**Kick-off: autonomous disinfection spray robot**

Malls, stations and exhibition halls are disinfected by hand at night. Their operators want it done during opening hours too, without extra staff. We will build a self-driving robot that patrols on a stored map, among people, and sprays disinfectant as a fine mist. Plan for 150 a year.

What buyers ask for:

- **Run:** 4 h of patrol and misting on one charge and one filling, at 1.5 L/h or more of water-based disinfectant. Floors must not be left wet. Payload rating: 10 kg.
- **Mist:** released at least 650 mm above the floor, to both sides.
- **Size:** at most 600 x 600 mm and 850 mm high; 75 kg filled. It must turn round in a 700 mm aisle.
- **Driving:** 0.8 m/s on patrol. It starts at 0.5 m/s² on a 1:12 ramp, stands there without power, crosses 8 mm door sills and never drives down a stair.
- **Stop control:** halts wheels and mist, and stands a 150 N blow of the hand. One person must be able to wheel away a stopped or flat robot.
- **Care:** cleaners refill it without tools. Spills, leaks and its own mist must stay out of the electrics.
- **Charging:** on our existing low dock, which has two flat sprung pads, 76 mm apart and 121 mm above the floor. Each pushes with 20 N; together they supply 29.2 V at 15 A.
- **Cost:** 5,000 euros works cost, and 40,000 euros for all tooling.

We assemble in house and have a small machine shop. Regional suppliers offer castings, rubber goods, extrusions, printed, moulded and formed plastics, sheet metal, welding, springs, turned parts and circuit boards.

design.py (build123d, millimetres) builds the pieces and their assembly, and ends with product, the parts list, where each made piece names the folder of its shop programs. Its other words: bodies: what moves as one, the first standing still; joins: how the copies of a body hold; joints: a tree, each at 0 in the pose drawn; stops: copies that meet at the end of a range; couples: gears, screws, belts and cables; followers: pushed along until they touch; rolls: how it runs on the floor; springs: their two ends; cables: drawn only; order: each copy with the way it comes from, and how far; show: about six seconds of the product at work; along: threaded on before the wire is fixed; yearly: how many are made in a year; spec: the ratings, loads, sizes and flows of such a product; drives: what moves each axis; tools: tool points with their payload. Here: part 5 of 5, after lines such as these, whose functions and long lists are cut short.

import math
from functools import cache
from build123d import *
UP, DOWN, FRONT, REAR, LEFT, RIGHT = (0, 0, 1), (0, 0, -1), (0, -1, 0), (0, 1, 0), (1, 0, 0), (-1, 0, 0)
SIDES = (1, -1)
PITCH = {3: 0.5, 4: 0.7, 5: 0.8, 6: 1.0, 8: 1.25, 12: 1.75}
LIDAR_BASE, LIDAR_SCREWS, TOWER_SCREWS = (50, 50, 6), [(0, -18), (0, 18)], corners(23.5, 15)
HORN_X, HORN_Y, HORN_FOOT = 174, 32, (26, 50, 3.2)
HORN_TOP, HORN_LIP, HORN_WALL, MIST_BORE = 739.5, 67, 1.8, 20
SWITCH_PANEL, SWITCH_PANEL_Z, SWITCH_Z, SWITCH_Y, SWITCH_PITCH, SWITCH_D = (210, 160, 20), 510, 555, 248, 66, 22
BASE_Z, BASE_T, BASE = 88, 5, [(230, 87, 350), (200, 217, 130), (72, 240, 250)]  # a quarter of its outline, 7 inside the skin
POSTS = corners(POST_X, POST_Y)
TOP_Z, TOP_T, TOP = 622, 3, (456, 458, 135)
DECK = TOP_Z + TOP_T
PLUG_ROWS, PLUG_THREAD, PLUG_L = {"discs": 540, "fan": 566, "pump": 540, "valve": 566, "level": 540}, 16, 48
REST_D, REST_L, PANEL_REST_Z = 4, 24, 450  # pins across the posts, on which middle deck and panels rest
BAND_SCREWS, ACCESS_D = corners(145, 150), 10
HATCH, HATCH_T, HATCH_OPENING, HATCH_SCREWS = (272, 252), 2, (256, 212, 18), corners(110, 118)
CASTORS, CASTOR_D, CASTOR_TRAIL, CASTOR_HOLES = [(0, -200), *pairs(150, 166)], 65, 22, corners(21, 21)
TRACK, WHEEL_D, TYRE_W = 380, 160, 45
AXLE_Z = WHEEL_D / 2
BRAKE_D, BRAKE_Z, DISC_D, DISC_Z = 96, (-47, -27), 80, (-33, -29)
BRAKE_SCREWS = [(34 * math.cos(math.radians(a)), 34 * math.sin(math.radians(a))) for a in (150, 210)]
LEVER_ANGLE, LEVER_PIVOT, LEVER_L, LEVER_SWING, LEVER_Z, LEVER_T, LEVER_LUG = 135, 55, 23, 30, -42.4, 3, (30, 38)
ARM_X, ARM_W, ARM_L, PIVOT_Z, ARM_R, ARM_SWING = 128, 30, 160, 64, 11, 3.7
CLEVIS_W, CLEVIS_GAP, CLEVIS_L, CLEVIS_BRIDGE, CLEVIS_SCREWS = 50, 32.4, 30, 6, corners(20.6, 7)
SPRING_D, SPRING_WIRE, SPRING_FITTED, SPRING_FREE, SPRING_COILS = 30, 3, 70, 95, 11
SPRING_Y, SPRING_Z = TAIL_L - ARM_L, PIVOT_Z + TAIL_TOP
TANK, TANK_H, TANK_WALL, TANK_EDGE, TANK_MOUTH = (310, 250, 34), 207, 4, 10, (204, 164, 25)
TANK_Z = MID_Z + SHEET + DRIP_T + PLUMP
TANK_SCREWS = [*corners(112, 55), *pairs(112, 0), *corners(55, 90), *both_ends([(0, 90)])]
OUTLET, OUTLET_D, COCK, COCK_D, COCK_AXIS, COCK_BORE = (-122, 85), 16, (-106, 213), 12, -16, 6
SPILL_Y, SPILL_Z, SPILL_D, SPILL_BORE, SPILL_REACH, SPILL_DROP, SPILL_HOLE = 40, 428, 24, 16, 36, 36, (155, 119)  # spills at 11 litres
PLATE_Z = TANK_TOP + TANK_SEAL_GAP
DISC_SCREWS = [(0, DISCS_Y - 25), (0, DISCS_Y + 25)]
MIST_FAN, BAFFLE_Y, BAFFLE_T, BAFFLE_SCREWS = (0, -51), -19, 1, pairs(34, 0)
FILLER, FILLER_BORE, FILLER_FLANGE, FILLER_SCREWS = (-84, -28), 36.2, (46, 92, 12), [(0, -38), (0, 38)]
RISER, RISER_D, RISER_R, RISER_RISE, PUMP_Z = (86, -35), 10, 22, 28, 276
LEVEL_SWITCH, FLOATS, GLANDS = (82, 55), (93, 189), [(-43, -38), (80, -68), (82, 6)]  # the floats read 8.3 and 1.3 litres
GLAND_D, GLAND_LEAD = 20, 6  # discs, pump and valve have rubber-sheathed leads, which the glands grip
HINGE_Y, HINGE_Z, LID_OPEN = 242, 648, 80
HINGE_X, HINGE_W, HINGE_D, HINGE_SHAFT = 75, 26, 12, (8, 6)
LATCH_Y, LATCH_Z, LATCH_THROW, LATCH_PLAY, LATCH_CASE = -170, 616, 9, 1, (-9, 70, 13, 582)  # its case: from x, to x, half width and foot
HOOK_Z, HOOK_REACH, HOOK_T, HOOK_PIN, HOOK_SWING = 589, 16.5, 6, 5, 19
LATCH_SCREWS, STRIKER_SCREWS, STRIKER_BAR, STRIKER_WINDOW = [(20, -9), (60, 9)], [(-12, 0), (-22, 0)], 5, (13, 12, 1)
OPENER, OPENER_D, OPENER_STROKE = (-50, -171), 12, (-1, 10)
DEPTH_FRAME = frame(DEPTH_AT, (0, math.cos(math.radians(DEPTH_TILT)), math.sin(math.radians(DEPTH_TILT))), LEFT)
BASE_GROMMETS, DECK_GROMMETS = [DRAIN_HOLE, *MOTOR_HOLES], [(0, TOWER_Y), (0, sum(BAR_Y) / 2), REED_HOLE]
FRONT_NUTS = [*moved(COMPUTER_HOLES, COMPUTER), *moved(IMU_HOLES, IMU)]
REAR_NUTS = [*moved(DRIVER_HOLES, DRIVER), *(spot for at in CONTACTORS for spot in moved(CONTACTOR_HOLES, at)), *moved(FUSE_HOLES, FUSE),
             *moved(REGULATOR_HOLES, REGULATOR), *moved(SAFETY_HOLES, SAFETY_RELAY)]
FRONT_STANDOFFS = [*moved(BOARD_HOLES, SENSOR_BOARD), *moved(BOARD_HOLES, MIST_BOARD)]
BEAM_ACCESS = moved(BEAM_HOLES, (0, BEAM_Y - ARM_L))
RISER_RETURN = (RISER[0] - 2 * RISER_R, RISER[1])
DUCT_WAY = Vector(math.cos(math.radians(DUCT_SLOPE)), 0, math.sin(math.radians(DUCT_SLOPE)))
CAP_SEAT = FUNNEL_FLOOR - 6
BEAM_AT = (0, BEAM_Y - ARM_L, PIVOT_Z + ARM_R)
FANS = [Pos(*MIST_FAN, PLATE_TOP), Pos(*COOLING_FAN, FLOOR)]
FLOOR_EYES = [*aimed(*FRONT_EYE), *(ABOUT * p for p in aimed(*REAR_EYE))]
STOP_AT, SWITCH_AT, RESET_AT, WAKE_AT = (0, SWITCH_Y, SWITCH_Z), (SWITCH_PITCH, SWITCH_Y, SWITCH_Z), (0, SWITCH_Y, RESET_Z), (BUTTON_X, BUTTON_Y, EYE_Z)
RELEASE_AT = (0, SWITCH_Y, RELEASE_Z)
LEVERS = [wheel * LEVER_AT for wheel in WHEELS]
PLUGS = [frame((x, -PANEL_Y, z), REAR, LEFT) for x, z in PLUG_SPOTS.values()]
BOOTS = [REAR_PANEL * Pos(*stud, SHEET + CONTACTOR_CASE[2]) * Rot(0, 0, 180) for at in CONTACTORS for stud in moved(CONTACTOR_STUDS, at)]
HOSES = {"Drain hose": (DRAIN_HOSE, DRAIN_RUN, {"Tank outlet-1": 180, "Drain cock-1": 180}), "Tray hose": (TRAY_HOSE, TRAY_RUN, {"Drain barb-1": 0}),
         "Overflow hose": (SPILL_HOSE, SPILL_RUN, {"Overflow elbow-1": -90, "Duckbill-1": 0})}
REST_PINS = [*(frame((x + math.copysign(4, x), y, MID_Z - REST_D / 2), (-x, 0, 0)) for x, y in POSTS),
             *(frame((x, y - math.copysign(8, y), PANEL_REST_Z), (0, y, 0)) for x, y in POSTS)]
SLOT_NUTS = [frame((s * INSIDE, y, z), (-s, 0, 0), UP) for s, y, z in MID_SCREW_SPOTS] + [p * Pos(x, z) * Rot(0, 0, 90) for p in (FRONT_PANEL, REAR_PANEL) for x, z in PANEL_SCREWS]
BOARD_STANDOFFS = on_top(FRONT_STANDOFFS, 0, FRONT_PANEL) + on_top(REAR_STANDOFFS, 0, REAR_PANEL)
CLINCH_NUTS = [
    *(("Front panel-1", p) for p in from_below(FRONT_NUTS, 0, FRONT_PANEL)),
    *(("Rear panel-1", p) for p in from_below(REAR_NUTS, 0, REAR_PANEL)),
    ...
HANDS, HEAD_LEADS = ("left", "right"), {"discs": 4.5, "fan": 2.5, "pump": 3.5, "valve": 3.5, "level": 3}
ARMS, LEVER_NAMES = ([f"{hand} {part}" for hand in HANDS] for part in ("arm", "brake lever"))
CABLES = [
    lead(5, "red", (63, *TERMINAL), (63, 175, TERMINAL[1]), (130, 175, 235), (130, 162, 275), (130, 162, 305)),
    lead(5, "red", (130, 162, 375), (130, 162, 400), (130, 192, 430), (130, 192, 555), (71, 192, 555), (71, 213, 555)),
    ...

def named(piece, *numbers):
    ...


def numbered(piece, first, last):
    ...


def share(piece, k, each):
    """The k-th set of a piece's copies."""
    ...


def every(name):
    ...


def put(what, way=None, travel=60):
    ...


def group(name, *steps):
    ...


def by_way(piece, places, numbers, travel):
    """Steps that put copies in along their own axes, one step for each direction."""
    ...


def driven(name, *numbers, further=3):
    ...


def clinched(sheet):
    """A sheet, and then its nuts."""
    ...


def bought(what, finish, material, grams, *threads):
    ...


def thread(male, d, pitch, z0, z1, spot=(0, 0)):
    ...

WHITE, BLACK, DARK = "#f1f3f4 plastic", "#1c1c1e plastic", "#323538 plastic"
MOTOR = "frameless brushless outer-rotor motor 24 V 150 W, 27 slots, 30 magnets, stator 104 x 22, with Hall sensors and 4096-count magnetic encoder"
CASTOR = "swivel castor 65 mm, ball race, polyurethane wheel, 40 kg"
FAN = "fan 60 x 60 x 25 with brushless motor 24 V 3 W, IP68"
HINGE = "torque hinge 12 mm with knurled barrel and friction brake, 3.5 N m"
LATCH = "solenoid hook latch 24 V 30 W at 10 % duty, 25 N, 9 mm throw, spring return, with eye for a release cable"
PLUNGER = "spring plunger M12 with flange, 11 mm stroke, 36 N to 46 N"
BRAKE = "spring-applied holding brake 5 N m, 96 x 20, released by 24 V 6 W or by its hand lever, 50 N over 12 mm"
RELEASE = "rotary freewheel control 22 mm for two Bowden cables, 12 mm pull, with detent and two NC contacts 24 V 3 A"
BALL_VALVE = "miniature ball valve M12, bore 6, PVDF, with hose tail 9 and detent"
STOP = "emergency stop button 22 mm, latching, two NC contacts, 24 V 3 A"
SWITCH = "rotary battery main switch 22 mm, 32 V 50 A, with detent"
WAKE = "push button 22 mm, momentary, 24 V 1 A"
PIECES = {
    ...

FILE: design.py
    "Vent mat": bought("coalescing filter mat 176 x 116 x 8, with a self-adhesive rim", "black rubber", "foam", 8),
    "Head socket": bought("M12 panel socket with leads, M16 x 1.5, 24 V 8 A, in five codings", "nickel", "brass", 16, thread(True, PLUG_THREAD, 1.5, 0, -12), thread(False, 12, 1, 14, 5)),
    "Socket nut": bought("lock nut M16 x 1.5", "nickel", "brass", 3, thread(False, PLUG_THREAD, 1.5, 0, 3)),
    "Head plug": bought("M12 cable plug, 15 across, with crimp contacts, 24 V 8 A, in five codings", "black plastic", "PA6", 12, thread(True, 12, 1, 14, 6)),
    "Cable clamp": bought("flat cable clamp 58 x 11, self-adhesive", "white plastic", "PA6", 5),
    "Panel nut": bought("panel nut M22 x 1", "nickel", "brass", 6, thread(False, SWITCH_D, 1, 0, 4)),
    "Valve nut": bought("thin nut M10 x 1, PVDF", "white plastic", "PP", 1, thread(False, 10, 1, 0, 3)),
    "Pivot bolt": bought("shoulder screw ISO 7379 10 x 50, M8", "blackened steel", "steel", 44, thread(True, 8, 1.25, -CLEVIS_W, -CLEVIS_W - 13)),
    "Pivot bush": bought("flanged polymer plain bearing 10 x 12 x 12", "#d9c98f plastic", "acetal (POM)", 1),
    "Stator key": bought("parallel key DIN 6885 A 6 x 6 x 14", "steel", "steel C45", 4),
    "Stator": bought(MOTOR, "copper", "steel", 1050),
    "Hall and encoder board": bought(MOTOR, "green plastic", "FR4", 6),
    "Magnet ring": bought(MOTOR, "nickel", "steel", 340),
    "Encoder ring": bought("magnetic encoder pole ring 58 x 48 x 2", "dark grey plastic", "ferrite", 7),
    "Shaft seal": bought("radial shaft seal DIN 3760 17 x 30 x 5", "black rubber", "rubber NBR", 6),
    "Brake": bought(BRAKE, "blackened steel", "steel", 750, *(thread(False, 4, 0.7, BRAKE_Z[0], BRAKE_Z[0] + 7, spot) for spot in BRAKE_SCREWS)),
    "Brake lever": bought(BRAKE, "zinc steel", "steel", 8),
    "Brake disc": bought(BRAKE, "dark grey plastic", "phenolic laminate", 25),
    "Tyre": bought("solid rubber tyre 160 x 45, bore 132", "black rubber", "rubber", 320),
    "Castor plate": bought(CASTOR, "blackened steel", "steel", 120),
    "Castor fork": bought(CASTOR, "blackened steel", "steel", 120),
    "Castor wheel": bought(CASTOR, "#3a3a3c plastic", "PA6", 75),
    "Battery": bought("LiFePO4 battery pack 25.6 V 50 Ah, 190 x 260 x 155, with protection board, thermistor, coulomb counter on CAN and a separate charge port, fused 20 A",
        "#2b5fa8 plastic", "ABS", 12500),
    "Drain barb": bought("drain fitting M8 with sealing lip and hose barb 7", "white plastic", "PP", 2, thread(True, 8, 1.25, 0, -10)),
    "Tank outlet": bought("tank outlet M16 x 1.5 with seal and hose tail 9", "white plastic", "PP", 4, thread(True, OUTLET_D, 1.5, 0, -15)),
    "Outlet nut": bought("sealing nut M16 x 1.5", "white plastic", "PP", 2, thread(False, OUTLET_D, 1.5, 0, 5)),
    "Overflow elbow": bought("tank elbow M24 x 1.5 with seal and hose tail 20", "white plastic", "PP", 19, thread(True, SPILL_D, 1.5, 0, -12)),
    "Overflow nut": bought("back nut M24 x 1.5", "white plastic", "PP", 3, thread(False, SPILL_D, 1.5, 0, 6)),
    "Duckbill": bought("duckbill outlet for hole 24, panel 5, with a lined hose tail 20", "black rubber", "rubber EPDM", 8),
    "Drain cock": bought(BALL_VALVE, "white plastic", "PP", 14, thread(True, COCK_D, PITCH[COCK_D], 0, 8)),
    "Drain lever": bought(BALL_VALVE, "#2a62b8 plastic", "PP", 5),
    "Disc module": bought("ultrasonic atomiser module, six 20 mm discs, 24 V 140 W, 1.8 L/h, with dry-run cut-out", "stainless steel", "stainless steel 316", 750,
        *(thread(False, 4, 0.7, 0, 9, spot) for spot in DISC_SCREWS)),
    "Drain valve": bought("solenoid drain valve 24 V 3 W, potted, M10 x 1", "black plastic", "PP", 55, thread(True, 10, 1, 0, 9)),
    "Pump": bought("submersible brushless pump 24 V 5 W, 1 L/min, push-fit 10", "black plastic", "PP", 70),
    "Level switch": bought("level switch with two floats, 24 V 0.5 A, stem 204, M10 x 1 with seal", "white plastic", "PP", 32, thread(True, 10, 1, 0, 16)),
    "Riser fitting": bought("bored-through compression fitting M16 x 1.5 with seal, for tube 10", "white plastic", "PP", 9, thread(True, 16, 1.5, 0, -8)),
    "Cable gland": bought("split cable gland M20 x 1.5 with seal and slit insert, for a ready-made lead with a plug to 16", "black plastic", "PA6", 12, thread(True, GLAND_D, 1.5, 0, -8)),
    "Fan frame": bought(FAN, "black plastic", "PBT-GF30", 45),
    "Fan impeller": bought(FAN, "black plastic", "PBT-GF30", 20),
    "Fan guard": bought("fan guard with inlet mesh, 60", "black plastic", "PP", 6),
    "Fan filter": bought("fan filter 60 with coalescing mat, on a magnet frame", "black plastic", "PP", 14),

    "Mist duct": bought("wire-wound silicone duct, bore 25, wall 3, 190 long", "#d8dadb plastic", "silicone", 60),
    "Hose clip": bought("worm drive hose clip 25-40, stainless", "stainless steel", "stainless steel 304", 14),
    "Drain hose": bought("silicone hose, bore 9, wall 2, 230 long", "#d8dadb plastic", "silicone", 19),
    "Tray hose": bought("silicone hose, bore 7, wall 1.5, 180 long", "#d8dadb plastic", "silicone", 8),
    "Overflow hose": bought("wire-wound silicone hose, bore 20, wall 2.5, 335 long", "#d8dadb plastic", "silicone", 70),
    **{f"{name} hose clip": bought(f"worm drive hose clip {span}, stainless", "stainless steel", "stainless steel 304", grams)
       for name, span, grams in (("Drain", "10-16", 6), ("Tray", "8-12", 5), ("Overflow", "16-27", 8))},
    "Hinge barrel": bought(HINGE, "zinc steel", "steel", 13),
    "Hinge shaft": bought(HINGE, "zinc steel", "steel", 10),
    "Latch": bought(LATCH, "zinc steel", "steel", 220, *(thread(False, 3, 0.5, TOP_Z, TOP_Z - 7, spot) for spot in LATCH_SCREWS)),
    "Latch hook": bought(LATCH, "nickel", "steel", 18),
    "Latch bolt": bought(LATCH, "nickel", "steel", 13),
    "Lid opener": bought(PLUNGER, "stainless steel", "stainless steel 304", 25, thread(True, OPENER_D, PITCH[OPENER_D], 0, -32)),
    "Opener pin": bought(PLUNGER, "white plastic", "acetal (POM)", 2),
    "Release pull": bought("Bowden cable end with pull knob, M6", "stainless steel", "stainless steel 304", 14, thread(True, 6, 1, 0, 9)),
    "Lid switch": bought("reed switch 24 V 0.5 A, self-adhesive", "black plastic", "ABS", 4),
    "Lid magnet": bought("block magnet in a plastic case 24 x 8 x 7, self-adhesive", "black plastic", "ABS", 5),
    "Lidar": bought("2D scanning lidar 50 x 50 x 70, 270 degrees, 12 V 3.6 W", "#111113 plastic", "PC", 130, *(thread(False, 3, 0.5, 0, 7, spot) for spot in LIDAR_SCREWS)),
    "Depth camera": bought("depth camera module, USB 5 V 2 W", "#606264 paint", "aluminium", 40),
    "Camera": bought("camera module, USB 5 V 1 W", "#4a4d52 plastic", "ABS", 10),
    "Display": bought("LCD display 11.6 inch, USB-C 5 V 5 W", "black plastic", "ABS", 560),
    "Ultrasonic sensor": bought("ultrasonic range sensor 16 mm, 40 kHz, 5 V 0.1 W", "#d9dde0 plastic", "ABS", 10),
    "Dock receiver": bought("infrared dock receiver 16 mm, 5 V 0.05 W", "black plastic", "PC", 8),
    "Floor sensor": bought("time-of-flight floor sensor 16 mm, range 2 m, 5 V 0.1 W", "black plastic", "PC", 8),
    "Skirt connector": bought("keyed plug and chassis socket, two 25 A and six signal contacts", "black plastic", "PA6", 30),
    "LED strip": bought("LED strip 24 V 2 W, self-adhesive, 160 long", "white plastic", "silicone", 5),
    "Stop switch": bought(STOP, "yellow plastic", "PA6", 35, thread(True, SWITCH_D, 1, 0, -14)),
    "Stop button": bought(STOP, "red plastic", "PA6", 12),
    "Main switch": bought(SWITCH, "black plastic", "PA6", 70, thread(True, SWITCH_D, 1, 0, -14)),
    "Main switch knob": bought(SWITCH, "red plastic", "PA6", 8),
    "Brake release": bought(RELEASE, "black plastic", "PA6", 80, thread(True, SWITCH_D, 1, 0, -14)),
    "Brake release knob": bought(RELEASE, "yellow plastic", "PA6", 10),
    "Wake switch": bought(WAKE, BLACK, "aluminium", 18, thread(True, SWITCH_D, 1, 0, -14)),
    "Wake button": bought(WAKE, "#232426 plastic", "aluminium", 4),
    "Reset switch": bought(WAKE, BLACK, "aluminium", 18, thread(True, SWITCH_D, 1, 0, -14)),
    "Reset button": bought(WAKE, "#2a62b8 plastic", "aluminium", 4),
    "Speaker": bought("loudspeaker 46 mm, 8 ohm 3 W", "black plastic", "ABS", 45),
    "Computer": bought("fanless computer 12 V 15 W with Wi-Fi, CAN, RS-485 and 24 V inputs", "dark grey paint", "aluminium", 1100),
    "Inertial unit": bought("inertial measurement unit, USB 5 V 0.3 W", "#d8741c paint", "aluminium", 40),
    "Wheel driver": bought("two-channel hub servo driver 24 V, 15 A, 30 A peak, CAN, with brake chopper and two outputs for holding brakes", "black paint", "aluminium", 450),
    "Contactor": bought("DC contactor 50 A with mirror contact, coil 24 V 4 W", "black plastic", "PA6", 220),
    "Safety relay": bought("two-channel safety relay 24 V 2.5 W with monitored reset, four force-guided contacts and a signal output", "yellow plastic", "PA6", 260),
    "Regulator": bought("potted buck-boost regulator, 18 to 36 V in, 24 V 12 A out", "aluminium", "aluminium", 320),
    "Main fuse": bought("fuse holder with bolt-down fuse 32 V 40 A", "black plastic", "PA6", 50),
}

ON_AXLE = ("Suspension arm", "Axle clamp", "Axle", "Stator key", "Stator", "Circlip", "Hall and encoder board", "Brake", "Drum bearing inner ring", "Cover bearing inner ring")
ON_WHEEL = ("Drum", "Motor cover", "Magnet ring", "Tyre", "Encoder ring", "Drum bearing outer ring", "Cover bearing outer ring", "Shaft seal", "Brake disc")
CASTOR_NAMES, FAN_NAMES = ("front castor", "left castor", "right castor"), ("mist fan", "cooling fan")
BODIES = {
    "frame": ["Base plate-1"],
    **{f"{hand} arm": [*(f"{p}-{k + 1}" for p in ON_AXLE), *share("Pivot bush", k, 2), *share("Axle clamp screw", k, 4), *share("Brake screw", k, 2), *share("Beam screw", k, 4)]
       for k, hand in enumerate(HANDS)},
    **{f"{hand} wheel": [*(f"{p}-{k + 1}" for p in ON_WHEEL), *share("Motor cover screw", k, 6)] for k, hand in enumerate(HANDS)},
    **{name: [f"Castor fork-{k}"] for k, name in enumerate(CASTOR_NAMES, 1)},
    **{f"{name} wheel": [f"Castor wheel-{k}"] for k, name in enumerate(CASTOR_NAMES, 1)},
    **{name: [f"Fan impeller-{k}"] for k, name in enumerate(FAN_NAMES, 1)},
    "lid": ["Lid-1", "Notch collar-1", "Lid liner-1", "Striker-1", "Lid magnet-1", *(c for p in ("Lid rib", "Horn", "Hinge arm", "Hinge shaft") for c in named(p, 1, 2)),
            *numbered("Insert", 13, 16), *named("Striker nut", 1, 2), *(c for p in ("Liner screw", "Horn screw", "Hinge arm screw", "Striker screw") for c in every(p))],
    **{name: [f"Brake lever-{k}"] for k, name in enumerate(LEVER_NAMES, 1)},
    "brake release": ["Brake release knob-1"],
    "latch bolt": ["Latch bolt-1"],
    "latch hook": ["Latch hook-1"],
    "opener": ["Opener pin-1"],
    "drain cock": ["Drain lever-1"],
    "reset button": ["Reset button-1"],
    "filler cap": ["Filler cap-1", "Cap O-ring-1"],
    "stop button": ["Stop button-1"],
    "main switch": ["Main switch knob-1"],
    "wake button": ["Wake button-1"],
}


def joint(name, kind, on, at, axis, moves=None, **more):
    return {"name": name, "type": kind, "on": on, "moves": moves or name, "at": list(at), "axis": list(axis), **more}


JOINTS = [
    *(joint(f"{hand} suspension", "hinge", "frame", (s * ARM_X, -ARM_L, PIVOT_Z), LEFT, f"{hand} arm", range=[-ARM_SWING, ARM_SWING]) for s, hand in zip(SIDES, HANDS)),
    *(joint(f"{hand} wheel", "hinge", f"{hand} arm", (s * TRACK / 2, 0, AXLE_Z), LEFT) for s, hand in zip(SIDES, HANDS)),
    *(joint(f"{name} swivel", "hinge", "frame", (*spot, 80), UP, name) for name, spot in zip(CASTOR_NAMES, CASTORS)),
    *(joint(f"{name} wheel", "hinge", name, (x, y + CASTOR_TRAIL, CASTOR_D / 2), LEFT) for name, (x, y) in zip(CASTOR_NAMES, CASTORS)),
    *(joint(name, "hinge", "frame", (fan * Pos(0, 0, 12)).position, UP) for name, fan in zip(FAN_NAMES, FANS)),
    joint("brake release", "hinge", "frame", RELEASE_AT, REAR, range=[0, 90], holds_by=["Brake release-1", "Brake release knob-1"]),
    *(joint(name, "hinge", arm, lever.position, (-s, 0, 0), range=[0, LEVER_SWING]) for name, arm, lever, s in zip(LEVER_NAMES, ARMS, LEVERS, SIDES)),
    joint("latch", "slide", "frame", (30, LATCH_Y, LATCH_Z), LEFT, "latch bolt", range=[0, LATCH_THROW]),
    joint("latch hook", "hinge", "frame", (0, LATCH_Y, HOOK_Z), REAR, range=[0, HOOK_SWING]),
    joint("lid", "hinge", "frame", (HINGE_X, HINGE_Y, HINGE_Z), RIGHT, range=[0, LID_OPEN], after={"latch": LATCH_THROW}, holds_by=["Hinge barrel-1", "Hinge shaft-1"]),
    joint("opener", "slide", "frame", (*OPENER, DECK), UP, range=list(OPENER_STROKE)),
    joint("drain cock", "hinge", "frame", (*COCK, BASE_Z + COCK_AXIS), REAR, range=[0, 90], holds_by=["Drain cock-1", "Drain lever-1"]),
    # Once it is in, the O-ring's friction holds the cap
    joint("filler cap", "slide", "frame", (*FILLER, CAP_SEAT), UP, range=[0, 30], comes_out=True, after={"latch": LATCH_THROW, "lid": LID_OPEN}, holds_by="hand"),
    joint("stop button", "slide", "frame", STOP_AT, FRONT, range=[0, 4], holds_by=["Stop switch-1", "Stop button-1"]),
    joint("main switch", "hinge", "frame", SWITCH_AT, REAR, range=[0, 90], holds_by=["Main switch-1", "Main switch knob-1"]),
    # Each switch's own spring returns it
    joint("reset button", "slide", "frame", RESET_AT, FRONT, range=[0, 2], holds_by="hand"),
    joint("wake button", "slide", "frame", WAKE_AT, REAR, range=[0, 2], holds_by="hand"),
]

SHELL_FITTINGS = ("Shell lug left", "Shell lug right", "Shell rail", "Seam strip left", "Seam strip right")
BAND_STANDOFFS = numbered("Band standoff", 1, len(BAND_SCREWS) + len(HATCH_SCREWS))
JOINS = [
    # Bonded: methacrylate on shells, epoxy in the wheels, silicone round sensors and contacts, and adhesive backing on foam, clamps, strip and switch
    *([a, b, "glue"] for a, b in [
        ("Face window-1", "Display bezel-1"), ("Display bezel-1", "Front shell-1"), ("Fascia-1", "Front shell-1"),
        ("Sensor holder-1", "Front shell-1"), ("Floor sensor-1", "Sensor holder-1"), ("Floor sensor-2", "Sensor holder-1"),
        ("Speaker-1", "Switch panel-1"), ("Lidar cover-1", "Lidar bracket-1"), ("Light bar-1", "Hinge cover-1"), ("LED strip-1", "Hinge cover-1"),
        ("Lid switch-1", "Top deck-1"), ("Lid magnet-1", "Lid liner-1"), ("Strap pad-1", "Battery strap-1"), ("Strap pad-2", "Tank strap-1"), ("Strap pad-3", "Tank strap-2"),
        ("Cable clamp-1", "Post-4"), ("Cable clamp-2", "Post-2"), ("Cable clamp-3", "Front panel-1"),
        *((c, "Rim band-1") for c in ("Lid gasket-1", *named("Lid buffer", 1, 2))),
        *((f"{p}-{k}", shell) for k, shell in ((1, "Front shell-1"), (2, "Rear shell-1")) for p in SHELL_FITTINGS),
        *((f"{a}-{k}", f"{b}-{k}") for k in (1, 2) for a, b in (("Side lug", "Side panel"), ("Side rail", "Side panel"), ("Side seal", "Side panel"),
                                                                ("Magnet ring", "Drum"), ("Tyre", "Drum"), ("Encoder ring", "Motor cover"), ("Outlet seal", "Outlet cup"))),
        *(pair for k in (1, 2) for pair in ((f"Buffer-{k}", "Base plate-1"), (f"Buffer-{k + 2}", f"Spring post-{k}"))),
        *((rib, "Lid-1") for rib in (*named("Lid rib", 1, 2), "Notch collar-1")),
        ("Skirt rail-1", "Skirt-1"), ("Skirt rail-2", "Rear skirt-1"), ("Skirt seal-1", "Skirt-1"), ("Skirt seal-2", "Rear skirt-1"), ("Vent mat-1", "Rear shell-1"),
        *((c, "Skirt rail-1") for c in numbered("Ultrasonic sensor", 1, 4)),
        *((c, "Skirt rail-2") for c in named("Ultrasonic sensor", 5, 6) + named("Charging contact", 1, 2)),
        *((c, "Switch panel-1") for c in named("Floor sensor", 3, 4) + named("Dock receiver", 1, 2))]),
    ["Fan filter-1", "Base plate-1", "magnet"],
    ["Duckbill-1", "Base plate-1", "snap"],
    *([c, "Service hatch-1", "snap"] for c in named("Funnel seal", 1, 2)),
    *([c, "Base plate-1", "snap"] for c in numbered("Base plug", 1, len(BEAM_ACCESS))),
    *([f"Side plug-{k}", f"Side panel-{k}", "snap"] for k in (1, 2)),
    *([f"Terminal boot-{k + 1}", f"Contactor-{k // 2 + 1}", "press"] for k in range(len(BOOTS))),
    *([f"Rest pin-{k + 1}", f"Post-{k % 4 + 1}", "press"] for k in range(len(REST_PINS))),
    *([f"Circlip-{k}", f"Axle-{k}", "snap"] for k in (1, 2)),
    # The knurled inserts are melted in
    *([f"Insert-{k}", host, "press"] for k, host in enumerate(
        ["Shell lug left-1", "Shell lug right-1", "Shell lug left-2", "Shell lug right-2", *(c for p in ("Side lug", "Side rail", "Lid rib") for c in named(p, 1, 1, 2, 2))], 1)),
    # The keyed stator is a transition fit, drawn at its nominal size
    *([f"Stator-{k}", f"Axle-{k}", "press"] for k in (1, 2)),
    *([f"{a}-{k}", f"{b}-{k}", "press"] for k in (1, 2) for a, b in (("Drum bearing outer ring", "Drum"), ("Cover bearing outer ring", "Motor cover"), ("Shaft seal", "Motor cover"),
                                                                     ("Hinge barrel", "Hinge block"), ("Stop pin", "Hinge block"))),
    *([bush, f"Suspension arm-{k + 1}", "press"] for k in (0, 1) for bush in share("Pivot bush", k, 2)),
    # Self-clinching: the sheet flows into a groove of each nut and standoff
    *([f"Clinch nut-{k}", host, "press"] for k, (host, _) in enumerate(CLINCH_NUTS, 1)),
    *([c, "Lid liner-1", "press"] for c in named("Striker nut", 1, 2)),
    *([c, "Top deck-1", "press"] for c in BAND_STANDOFFS),
    *([f"Board standoff-{k}", "Front panel-1" if k <= len(FRONT_STANDOFFS) else "Rear panel-1", "press"] for k in range(1, len(BOARD_STANDOFFS) + 1)),
    *([c, "Tank-1", "crimp"] for c in numbered("Rivet nut", 1, len(TANK_SCREWS))),
    # A nut closes each fitting's ferrule on the tube, and the pump's push-fit has a toothed collet
    *([c, "Riser-1", "crimp"] for c in named("Riser fitting", 1, 2)),
    ["Pump-1", "Riser-1", "press"],
    # Ducts and hoses are pushed on their spigots and tails, and it is the clips that hold them there
    *([clip, f"Mist duct-{k + 1}", "clamp"] for k in (0, 1) for clip in share("Hose clip", k, 2)),
    *([f"Mist duct-{k}", end, "press"] for k in (1, 2) for end in ("Y-piece-1", f"Outlet cup-{k}")),
    *(join for name, (_, _, tails) in HOSES.items() for k, end in enumerate(tails, 1) for join in ([f"{name} clip-{k}", f"{name}-1", "clamp"], [f"{name}-1", end, "press"])),
]


def wheel_steps(k):
    # The cover goes on with flange sealant, which is left out
    n, out, inward = k + 1, (SIDES[k], 0, 0), (-SIDES[k], 0, 0)
    return [
        group(f"stator {n}", put(f"Axle-{n}"), put(f"Stator key-{n}", DOWN, 15), put([f"Stator-{n}", f"Hall and encoder board-{n}"], out), put(f"Circlip-{n}", out, 20)),
        group(f"cover {n}", put(f"Motor cover-{n}"), put([f"Cover bearing outer ring-{n}", f"Cover bearing inner ring-{n}"], out, 20), put(f"Shaft seal-{n}", inward, 20),
            put(f"Encoder ring-{n}", out, 20)),
        group(f"hub motor {n}", put(f"Drum-{n}"), put([f"Drum bearing outer ring-{n}", f"Drum bearing inner ring-{n}"], inward), put(f"Magnet ring-{n}", inward),
            put(f"Tyre-{n}", inward),
              put(f"@stator {n}", inward), put(f"@cover {n}", inward, 70), *driven("Motor cover screw", *range(6 * k + 1, 6 * k + 7)),
              put([f"Brake-{n}", f"Brake disc-{n}", f"Brake lever-{n}"], inward)),
        group(f"drive {n}", put(f"Suspension arm-{n}"), put(f"Pivot bush-{2 * k + 1}", LEFT, 20), put(f"Pivot bush-{2 * k + 2}", RIGHT, 20), put(f"Clevis-{n}", FRONT, 40),
              put(f"Pivot bolt-{n}", out, 70), put(f"Pivot nut-{n}", inward, 20), put(f"@hub motor {n}", DOWN, 40), *driven("Brake screw", 2 * k + 1, 2 * k + 2),
              put(f"Axle clamp-{n}", DOWN, 20), *driven("Axle clamp screw", *range(4 * k + 1, 4 * k + 5))),
        group(f"spring post {n}", put(f"Spring post-{n}"), put(f"Buffer-{n + 2}", DOWN), put(f"Suspension spring-{n}", DOWN, 110)),
    ]


def post_steps(k):
    """A post with its slot nuts, the lower ones first, and its two pins."""
    n, (x, y) = k + 1, POSTS[k]
    nuts = sorted((p.position.Z, m) for m, p in enumerate(SLOT_NUTS, 1) if p.position.X * x > 0 and p.position.Y * y > 0)
    return group(f"post {n}", put(f"Post-{n}"), *(put(f"Slot nut-{m}", UP, TOP_Z + 10 - round(z)) for z, m in nuts), *by_way("Rest pin", REST_PINS, (n, n + 4), REST_L))


def panel_steps(name, way, standoffs, units, unit_screws, *more):
    return group(name, *clinched(f"{name}-1"), put(named("Board standoff", *standoffs), [-v for v in way], 15), put(units, way, 30),
                 *driven("Board screw", *standoffs), *driven("Unit screw", *unit_screws), *more)


def hose_steps(name):
    """A slack clip goes over each tail, the hose is bent and pushed on inside it, and the clip is drawn tight."""
    lower = [{"put": [f"{name} clip-2"], "path": [[0, 0, 90], [0, 200, 0]]}] if len(HOSES[name][2]) > 1 else []
    return [put(f"{name} clip-1", DOWN, 18), *lower, {"put": [f"{name}-1"], "in_place": "threaded"}]


def duct_steps(k):
    n, way = k + 1, (SIDES[k] * DUCT_WAY.X, 0, DUCT_WAY.Z)
    return group(f"duct {n}", put(f"Mist duct-{n}"), put(f"Hose clip-{2 * k + 1}", [-v for v in way], 20), put(f"Hose clip-{2 * k + 2}", UP, 20),
        put(f"Outlet cup-{n}", UP, 30), put(f"Outlet seal-{n}", UP, 10)), put(f"@duct {n}", way, 30)


def hinge_steps(k):
    n, out = k + 1, (SIDES[k], 0, 0)
    return group(f"hinge {n}", put(f"Hinge block-{n}"), put([f"Hinge barrel-{n}", f"Hinge shaft-{n}"], out, 35), put(f"Stop pin-{n}", out, 25), put(f"Hinge arm-{n}", out, 15))


def sighted(*numbers):
    """Floor sensors, each from behind its seat."""
    return [put(f"Floor sensor-{n}", [round(-v, 4) for v in Plane(FLOOR_EYES[n - 1]).z_dir], 25) for n in numbers]


DEPTH_WAY = tuple(Plane(DEPTH_FRAME).z_dir)
# Battery, hatch and shells go on late, by the ways that they come off for service.
ORDER = [
    *wheel_steps(0), *wheel_steps(1),
    put("Base plate-1"),
    put([*named("Buffer", 1, 2), *numbered("Base grommet", 1, len(BASE_GROMMETS)), "Duckbill-1"], UP, 30), put(["Drain cock-1", "Drain lever-1"], DOWN, 30),
    put("@drive 1", LEFT, 140), put("@drive 2", RIGHT, 140), *driven("Clevis screw"), put("Twist beam-1", LEFT, 380), *driven("Beam screw", further=15), put("Release pull-1", DOWN, 15),
    put("@spring post 1", UP), put("@spring post 2", UP), *driven("Spring post screw"), put(numbered("Base plug", 1, len(BEAM_ACCESS)), UP, 15),
    *(group(f"housing {k}", put(f"Wheel housing-{k}"), put(f"Housing grommet-{k}", UP, 15)) for k in (1, 2)), put("@housing 1", UP, 120), put("@housing 2", UP, 120), *driven("Housing screw"),
    *(put([f"Castor plate-{k}", f"Castor fork-{k}", f"Castor wheel-{k}"], DOWN, 30) for k in (1, 2, 3)), *driven("Castor screw", further=30),
    *(step for k in range(1, 5) for step in (group(f"shell bracket {k}", *clinched(f"Shell bracket-{k}")), put(f"@shell bracket {k}", UP, 20))), *driven("Bracket screw"),
    put(named("Skirt connector", 1, 2), UP, 20), *driven("Connector screw"),
    put(["Fan frame-2", "Fan impeller-2"], UP, 30), put("Fan guard-1", UP, 20), *driven("Cooling fan screw"),
    {"put": ["Fan filter-1"], "path": [[0, 0, -2.5], [0, -12, 0], [-9, 0, 0], [0, 0, -30]]},
    put("Battery tray-1", UP, 120), put("Battery keeper-1", UP, 40), *driven("Battery screw", 1, 2),
    # The middle deck's flanges square the posts before they are screwed to the base.
    *(post_steps(k) for k in range(4)),
    group("frame", *clinched("Middle deck-1"), *(put(f"@post {k}", (math.copysign(1, x), 0, 0), 20) for k, (x, _) in enumerate(POSTS, 1)), *driven("Slot screw", *range(1, 9))),
    put("@frame", UP, 120), *driven("Post screw", 1, 2, 3, 4), put(named("Cable clamp", 1, 2), RIGHT, 20),
    put("Drip tray-1", UP, 380), put(numbered("Sealing washer", 1, 3), UP, 30), *driven("Drip tray screw"), put("Drain barb-1", UP, 30), put("Drain nut-1", DOWN, 25),
    group("tank", put("Tank-1"), put("Overflow elbow-1", LEFT, 20), {"put": ["Overflow nut-1"], "path": [[-80, 0, 0], [0, 0, 80]]},
          put(numbered("Rivet nut", 1, len(TANK_SCREWS)), UP, 20), put("Tank gasket-1", UP, 20)),
    put("@tank", UP, 380), {"put": ["Tank outlet-1"], "path": [[0, 0, 50], [60, -50, 0], [0, 0, 200]]}, put("Outlet nut-1", DOWN, 30),
    *(group(f"tank strap {k}", put(f"Tank strap-{k}"), put(f"Strap pad-{k + 1}", DOWN, 200)) for k in (1, 2)),
    put("@tank strap 1", UP, 350), put("@tank strap 2", UP, 350), *driven("Strap screw"),
    *(step for name in HOSES for step in hose_steps(name)),

    group("basin", put("Basin-1"), put("Drain valve-1", DOWN, 20), put("Valve nut-1", UP, 110), put("Disc module-1", UP, 110), *driven("Disc module screw")),
    group("mist head", put("Mist plate-1"), put("Baffle-1", DOWN, 20), *driven("Baffle screw"), put("@basin", DOWN, 40), *driven("Basin screw"), put("Level switch-1", DOWN, 20),
          put([*numbered("Cable gland", 1, len(GLANDS)), *named("Riser fitting", 1, 2)], UP, 20), put("Riser-1", UP, 220), put("Pump-1", DOWN, 20),
          put(["Fan frame-1", "Fan impeller-1"], UP, 40), put("Air intake-1", UP, 20), *driven("Mist fan screw"),
          put(["Hood gasket-1", "Neck gasket-1"], UP, 40), put(["Y-piece-1", "Filler neck-1"], UP, 60), *driven("Port screw")),
    put("@mist head", UP, 380), *driven("Mist plate screw"),
    *duct_steps(0), *duct_steps(1),

    panel_steps("Front panel", FRONT, range(1, 13), ["Sensor board-1", "Mist board-1", "Computer-1", "Inertial unit-1", "Cable clamp-3"], range(1, 7),
                put(numbered("Head socket", 1, len(PLUGS)), REAR, 20), put(numbered("Socket nut", 1, len(PLUGS)), FRONT, 20)),
    panel_steps("Rear panel", REAR, range(13, 19), ["Power board-1", "Wheel driver-1", *named("Contactor", 1, 2), "Main fuse-1", "Regulator-1", "Safety relay-1"],
                range(len(FRONT_NUTS) + 1, len(FRONT_NUTS) + len(REAR_NUTS) + 1), put(numbered("Terminal boot", 1, len(BOOTS)), REAR, 20)),
    put("@Front panel", FRONT), put("@Rear panel", REAR), *driven("Slot screw", *range(9, 17)), put(numbered("Head plug", 1, len(PLUGS)), REAR, 12),
    group("lidar", put("Lidar bracket-1"), put("Lidar-1", UP), *driven("Lidar screw")),
    group("top deck", *clinched("Top deck-1"), put(numbered("Deck grommet", 1, len(DECK_GROMMETS)), UP, 15), put(BAND_STANDOFFS, DOWN, 20),
          put(["Latch-1", "Latch hook-1", "Latch bolt-1"], DOWN, 20), *driven("Latch screw"), put(["Lid opener-1", "Opener pin-1"], UP, 40), put("Opener nut-1", DOWN, 35),
          put("Lid switch-1", UP, 20), put("@lidar", UP, 20), *driven("Lidar bracket screw")),
    put("@top deck", UP, 40), *driven("Post screw", 5, 6, 7, 8), *driven("Cup screw"),
    *(group(f"switch bracket {k}", *clinched(f"Switch bracket-{k}")) for k in (1, 2)),
    group("switch panel", put("Switch panel-1"), *sighted(3, 4), put(named("Dock receiver", 1, 2), FRONT, 25),
          *(put([f"{a}-1", f"{b}-1"], REAR) for a, b in (("Stop switch", "Stop button"), ("Main switch", "Main switch knob"), ("Reset switch", "Reset button"),
                                                             ("Brake release", "Brake release knob"))),
          put([*named("Panel nut", 1, 2, 3, 4), "Speaker-1"], FRONT, 50), *(put(f"@switch bracket {k}", FRONT, 40) for k in (1, 2)), *driven("Switch panel screw")),
    put("@switch panel", REAR, 90), *driven("Switch bracket screw"),
    put("Rim band-1", UP, 130), *driven("Band screw"), put(["Lid gasket-1", *named("Lid buffer", 1, 2)], UP, 120), put("Lidar cover-1", FRONT, 20),
    group("hatch", put("Service hatch-1"), put(named("Funnel seal", 1, 2), UP, 50)), put("@hatch", UP, 120), *driven("Hatch screw"),
    # The O-ring is stretched over the plug
    group("filler cap", put("Filler cap-1"), {"put": ["Cap O-ring-1"], "in_place": "opened"}), put("@filler cap", UP, 30),
    group("battery", put("Battery strap-1"), put("Strap pad-1", DOWN, 170), put("Battery-1", DOWN, 170)), put("@battery", REAR, 390), *driven("Battery screw", 3, 4),

    group("floor sensors", put("Sensor holder-1"), *sighted(1, 2)),
    group("fascia", put("Fascia-1"), put(["Wake switch-1", "Wake button-1"], FRONT, 40), put("Panel nut-5", REAR, 30), put(named("Camera", 1, 2), REAR, 30),
          put("Depth camera-1", DEPTH_WAY, 40), *driven("Camera screw")),
    group("front shell", put("Front shell-1"), put([*(f"{p}-1" for p in SHELL_FITTINGS), "Display bezel-1"], REAR, 170), put("@floor sensors", REAR, 170), put(named("Insert", 1, 2), UP, 15),
          put("Face window-1", FRONT, 40), put("Display-1", REAR, 140), *driven("Display screw"), put("@fascia", REAR, 160)),
    group("rear shell", put("Rear shell-1"), put([*(f"{p}-2" for p in SHELL_FITTINGS), "Vent mat-1"], FRONT, 170), put(named("Insert", 3, 4), UP, 15)),
    *(group(f"side {k + 1}", put(f"Side panel-{k + 1}"), put([f"Side lug-{k + 1}", f"Side rail-{k + 1}"], (-s, 0, 0)), put(share("Insert", k + 2, 2), UP, 15),
            put(share("Insert", k + 4, 2), DOWN, 12), put(f"Side seal-{k + 1}", (-s, 0, 0)), put(f"Side plug-{k + 1}", (s, 0, 0), 10)) for k, s in enumerate(SIDES)),
    *(group(f"skirt bracket {k}", *clinched(f"Skirt bracket-{k}")) for k in range(1, 5)),
    group("front skirt", put("Skirt-1"), put(["Skirt rail-1", "Skirt seal-1"], REAR, 160), *(put(f"@skirt bracket {k}", REAR, 20) for k in (1, 2)), *driven("Skirt bracket screw", 1, 2, 3, 4),
          put(numbered("Ultrasonic sensor", 1, 4), REAR, 30)),
    group("rear skirt", put("Rear skirt-1"), put(["Skirt rail-2", "Skirt seal-2"], FRONT, 160), *(put(f"@skirt bracket {k}", FRONT, 20) for k in (3, 4)), *driven("Skirt bracket screw", 5, 6, 7, 8),
          put(named("Ultrasonic sensor", 5, 6), FRONT, 30), put(named("Charging contact", 1, 2), REAR, 30), put(named("Terminal washer", 1, 2), FRONT, 20), *driven("Terminal screw")),
    put("@front shell", FRONT, 160), put("@rear shell", REAR, 160), *driven("Shell rail screw"),
    put("@side 1", LEFT, 80), put("@side 2", RIGHT, 80), *driven("Upper shell screw", further=15),
    put("@front skirt", FRONT, 160), put("@rear skirt", REAR, 160), *driven("Lower shell screw"),

    hinge_steps(0), hinge_steps(1),
    group("lid shell", put("Lid-1"), put([*named("Lid rib", 1, 2), "Notch collar-1"], DOWN), put(numbered("Insert", 13, 16), DOWN, 15)),
    group("lid", put("Lid liner-1"), put([*named("Striker nut", 1, 2), "Lid magnet-1"], UP, 20), put("Striker-1", DOWN, 20), *driven("Striker screw"),
          put("@hinge 1", UP, 40), put("@hinge 2", UP, 40), *driven("Hinge arm screw"), put("@lid shell", UP), *driven("Liner screw"),
          put(named("Horn", 1, 2), UP), *driven("Horn screw")),
    {**put("@lid", UP, 150), "aside": {"Latch bolt-1": [LATCH_THROW, 0, 0], "Latch hook-1": [5, 0, 0]}}, *driven("Hinge block screw"),
    group("light bar", put("Hinge cover-1"), put("LED strip-1", UP, 10), put("Light bar-1", UP, 15)), put("@light bar", UP), *driven("Hinge cover screw"),
]

product = {
    "name": "Autonomous mist disinfection robot",
    "yearly": 150,
    "pieces": PIECES,
    "bodies": BODIES,
    "joins": JOINS,
    "joints": JOINTS,
    "stops": [
        *({"joint": f"{hand} suspension", "at": at, "between": [f"Suspension arm-{k}", f"Buffer-{k + upper}"]}
          for k, hand in enumerate(HANDS, 1) for at, upper in ((-ARM_SWING, 0), (ARM_SWING, 2))),
        {"joint": "lid", "at": 0, "between": ["Lid liner-1", "Lid buffer-1"]},
        {"joint": "lid", "at": LID_OPEN, "between": ["Hinge arm-1", "Stop pin-1"]},
        {"joint": "filler cap", "at": 0, "between": ["Filler cap-1", "Filler neck-1"]},
        {"joint": "stop button", "at": 4, "between": ["Stop button-1", "Stop switch-1"]},
        {"joint": "wake button", "at": 2, "between": ["Wake button-1", "Wake switch-1"]},
        {"joint": "reset button", "at": 2, "between": ["Reset button-1", "Reset switch-1"]},
        *({"joint": "opener", "at": at, "between": ["Opener pin-1", "Lid opener-1"]} for at in OPENER_STROKE),
    ],
    "followers": [{"joint": "opener", "between": ["Opener pin-1", "Lid liner-1"], "toward": 1}, {"joint": "latch hook", "between": ["Latch hook-1", "Latch bolt-1"], "toward": -1}],
    "couples": [{"follows": name, "drive": "brake release", "ratio": LEVER_SWING / 90, "cable": True} for name in LEVER_NAMES],
    "springs": [
        *({"copy": f"Suspension spring-{k + 1}", "from": [f"{hand} arm", [s * ARM_X, SPRING_Y, SPRING_Z]], "to": ["frame", [s * ARM_X, SPRING_Y, SPRING_Z + SPRING_FITTED]]}
          for k, (s, hand) in enumerate(zip(SIDES, HANDS))),
        {"copy": "Twist beam-1", "from": ["left arm", [ARM_X, *BEAM_AT[1:]]], "to": ["right arm", [-ARM_X, *BEAM_AT[1:]]]},
    ],
    "drives": [
        *({"joint": f"{hand} wheel", "by": [f"Stator-{k}", f"Magnet ring-{k}"], "rated": 5, "peak": 12, "speed": 900, "brake": True} for k, hand in enumerate(HANDS, 1)),
        *({"joint": name, "by": [f"Fan frame-{k}", f"Fan impeller-{k}"], "rated": 0.003, "peak": 0.006, "speed": 30000} for k, name in enumerate(FAN_NAMES, 1)),
        # The coil draws the bolt, and the hook's spring returns it
        {"joint": "latch", "by": ["Latch-1", "Latch bolt-1"], "rated": 25, "peak": 30, "speed": 90},
    ],
    # The chassis' rated load; the upper float signals full at 8.3 kg
    "tools": [{"on": "Tank-1", "at": [0, 0, TANK_Z + TANK_WALL], "payload_kg": 10}],
    "rolls": {"along": list(FRONT), "wheels": [*([f"{hand} wheel", f"Tyre-{k}"] for k, hand in enumerate(HANDS, 1)),
                                               *([f"{name} wheel", f"Castor wheel-{k}"] for k, name in enumerate(CASTOR_NAMES, 1))]},
    "cables": CABLES,
    "order": ORDER,
    "show": [
        {"move": {"latch": LATCH_THROW}, "seconds": 0.3},
        {"move": {"lid": LID_OPEN}, "seconds": 1.2},
        {"move": {"filler cap": 30}, "seconds": 0.4},
        {"move": {"filler cap": 0}, "seconds": 0.4},
        {"move": {"lid": 0}, "seconds": 1},
        {"move": {"latch": 0}, "seconds": 0.2},
        {"move": {"roll": 600, "mist fan": 1800, "cooling fan": 1800}, "seconds": 2},
        {"move": {"left suspension": 3, "right suspension": 3}, "seconds": 0.3},
        {"move": {"left suspension": 0, "right suspension": 0}, "seconds": 0.3},
    ],
    "spec": {
        "size": [540, 520, 740], "volts": 25.6, "watts": 245, "run_hours": 4,
        "grams": 57500,
        "flows": [
            *({"of": "air", "bar": 0.001, "in": [MIST_FAN[0] + 20, MIST_FAN[1] + 5, PLATE_Z + 4], "out": [s * (HORN_X + 35), HORN_Y + 8.5, HORN_TOP - 1], "bore": 9}
              for s in SIDES),
            {"of": "water", "bar": 0.03, "in": [*RISER, PUMP_Z + 15], "out": [*RISER_RETURN, PLATE_Z - 10], "bore": 6},
            {"of": "water", "bar": 0.03, "in": [*COCK, BASE_Z + 22], "out": [*COCK, BASE_Z + COCK_AXIS - 16], "open": {"drain cock": 90}, "shut": {"drain cock": 0}, "bore": 5},
        ],
    },
}
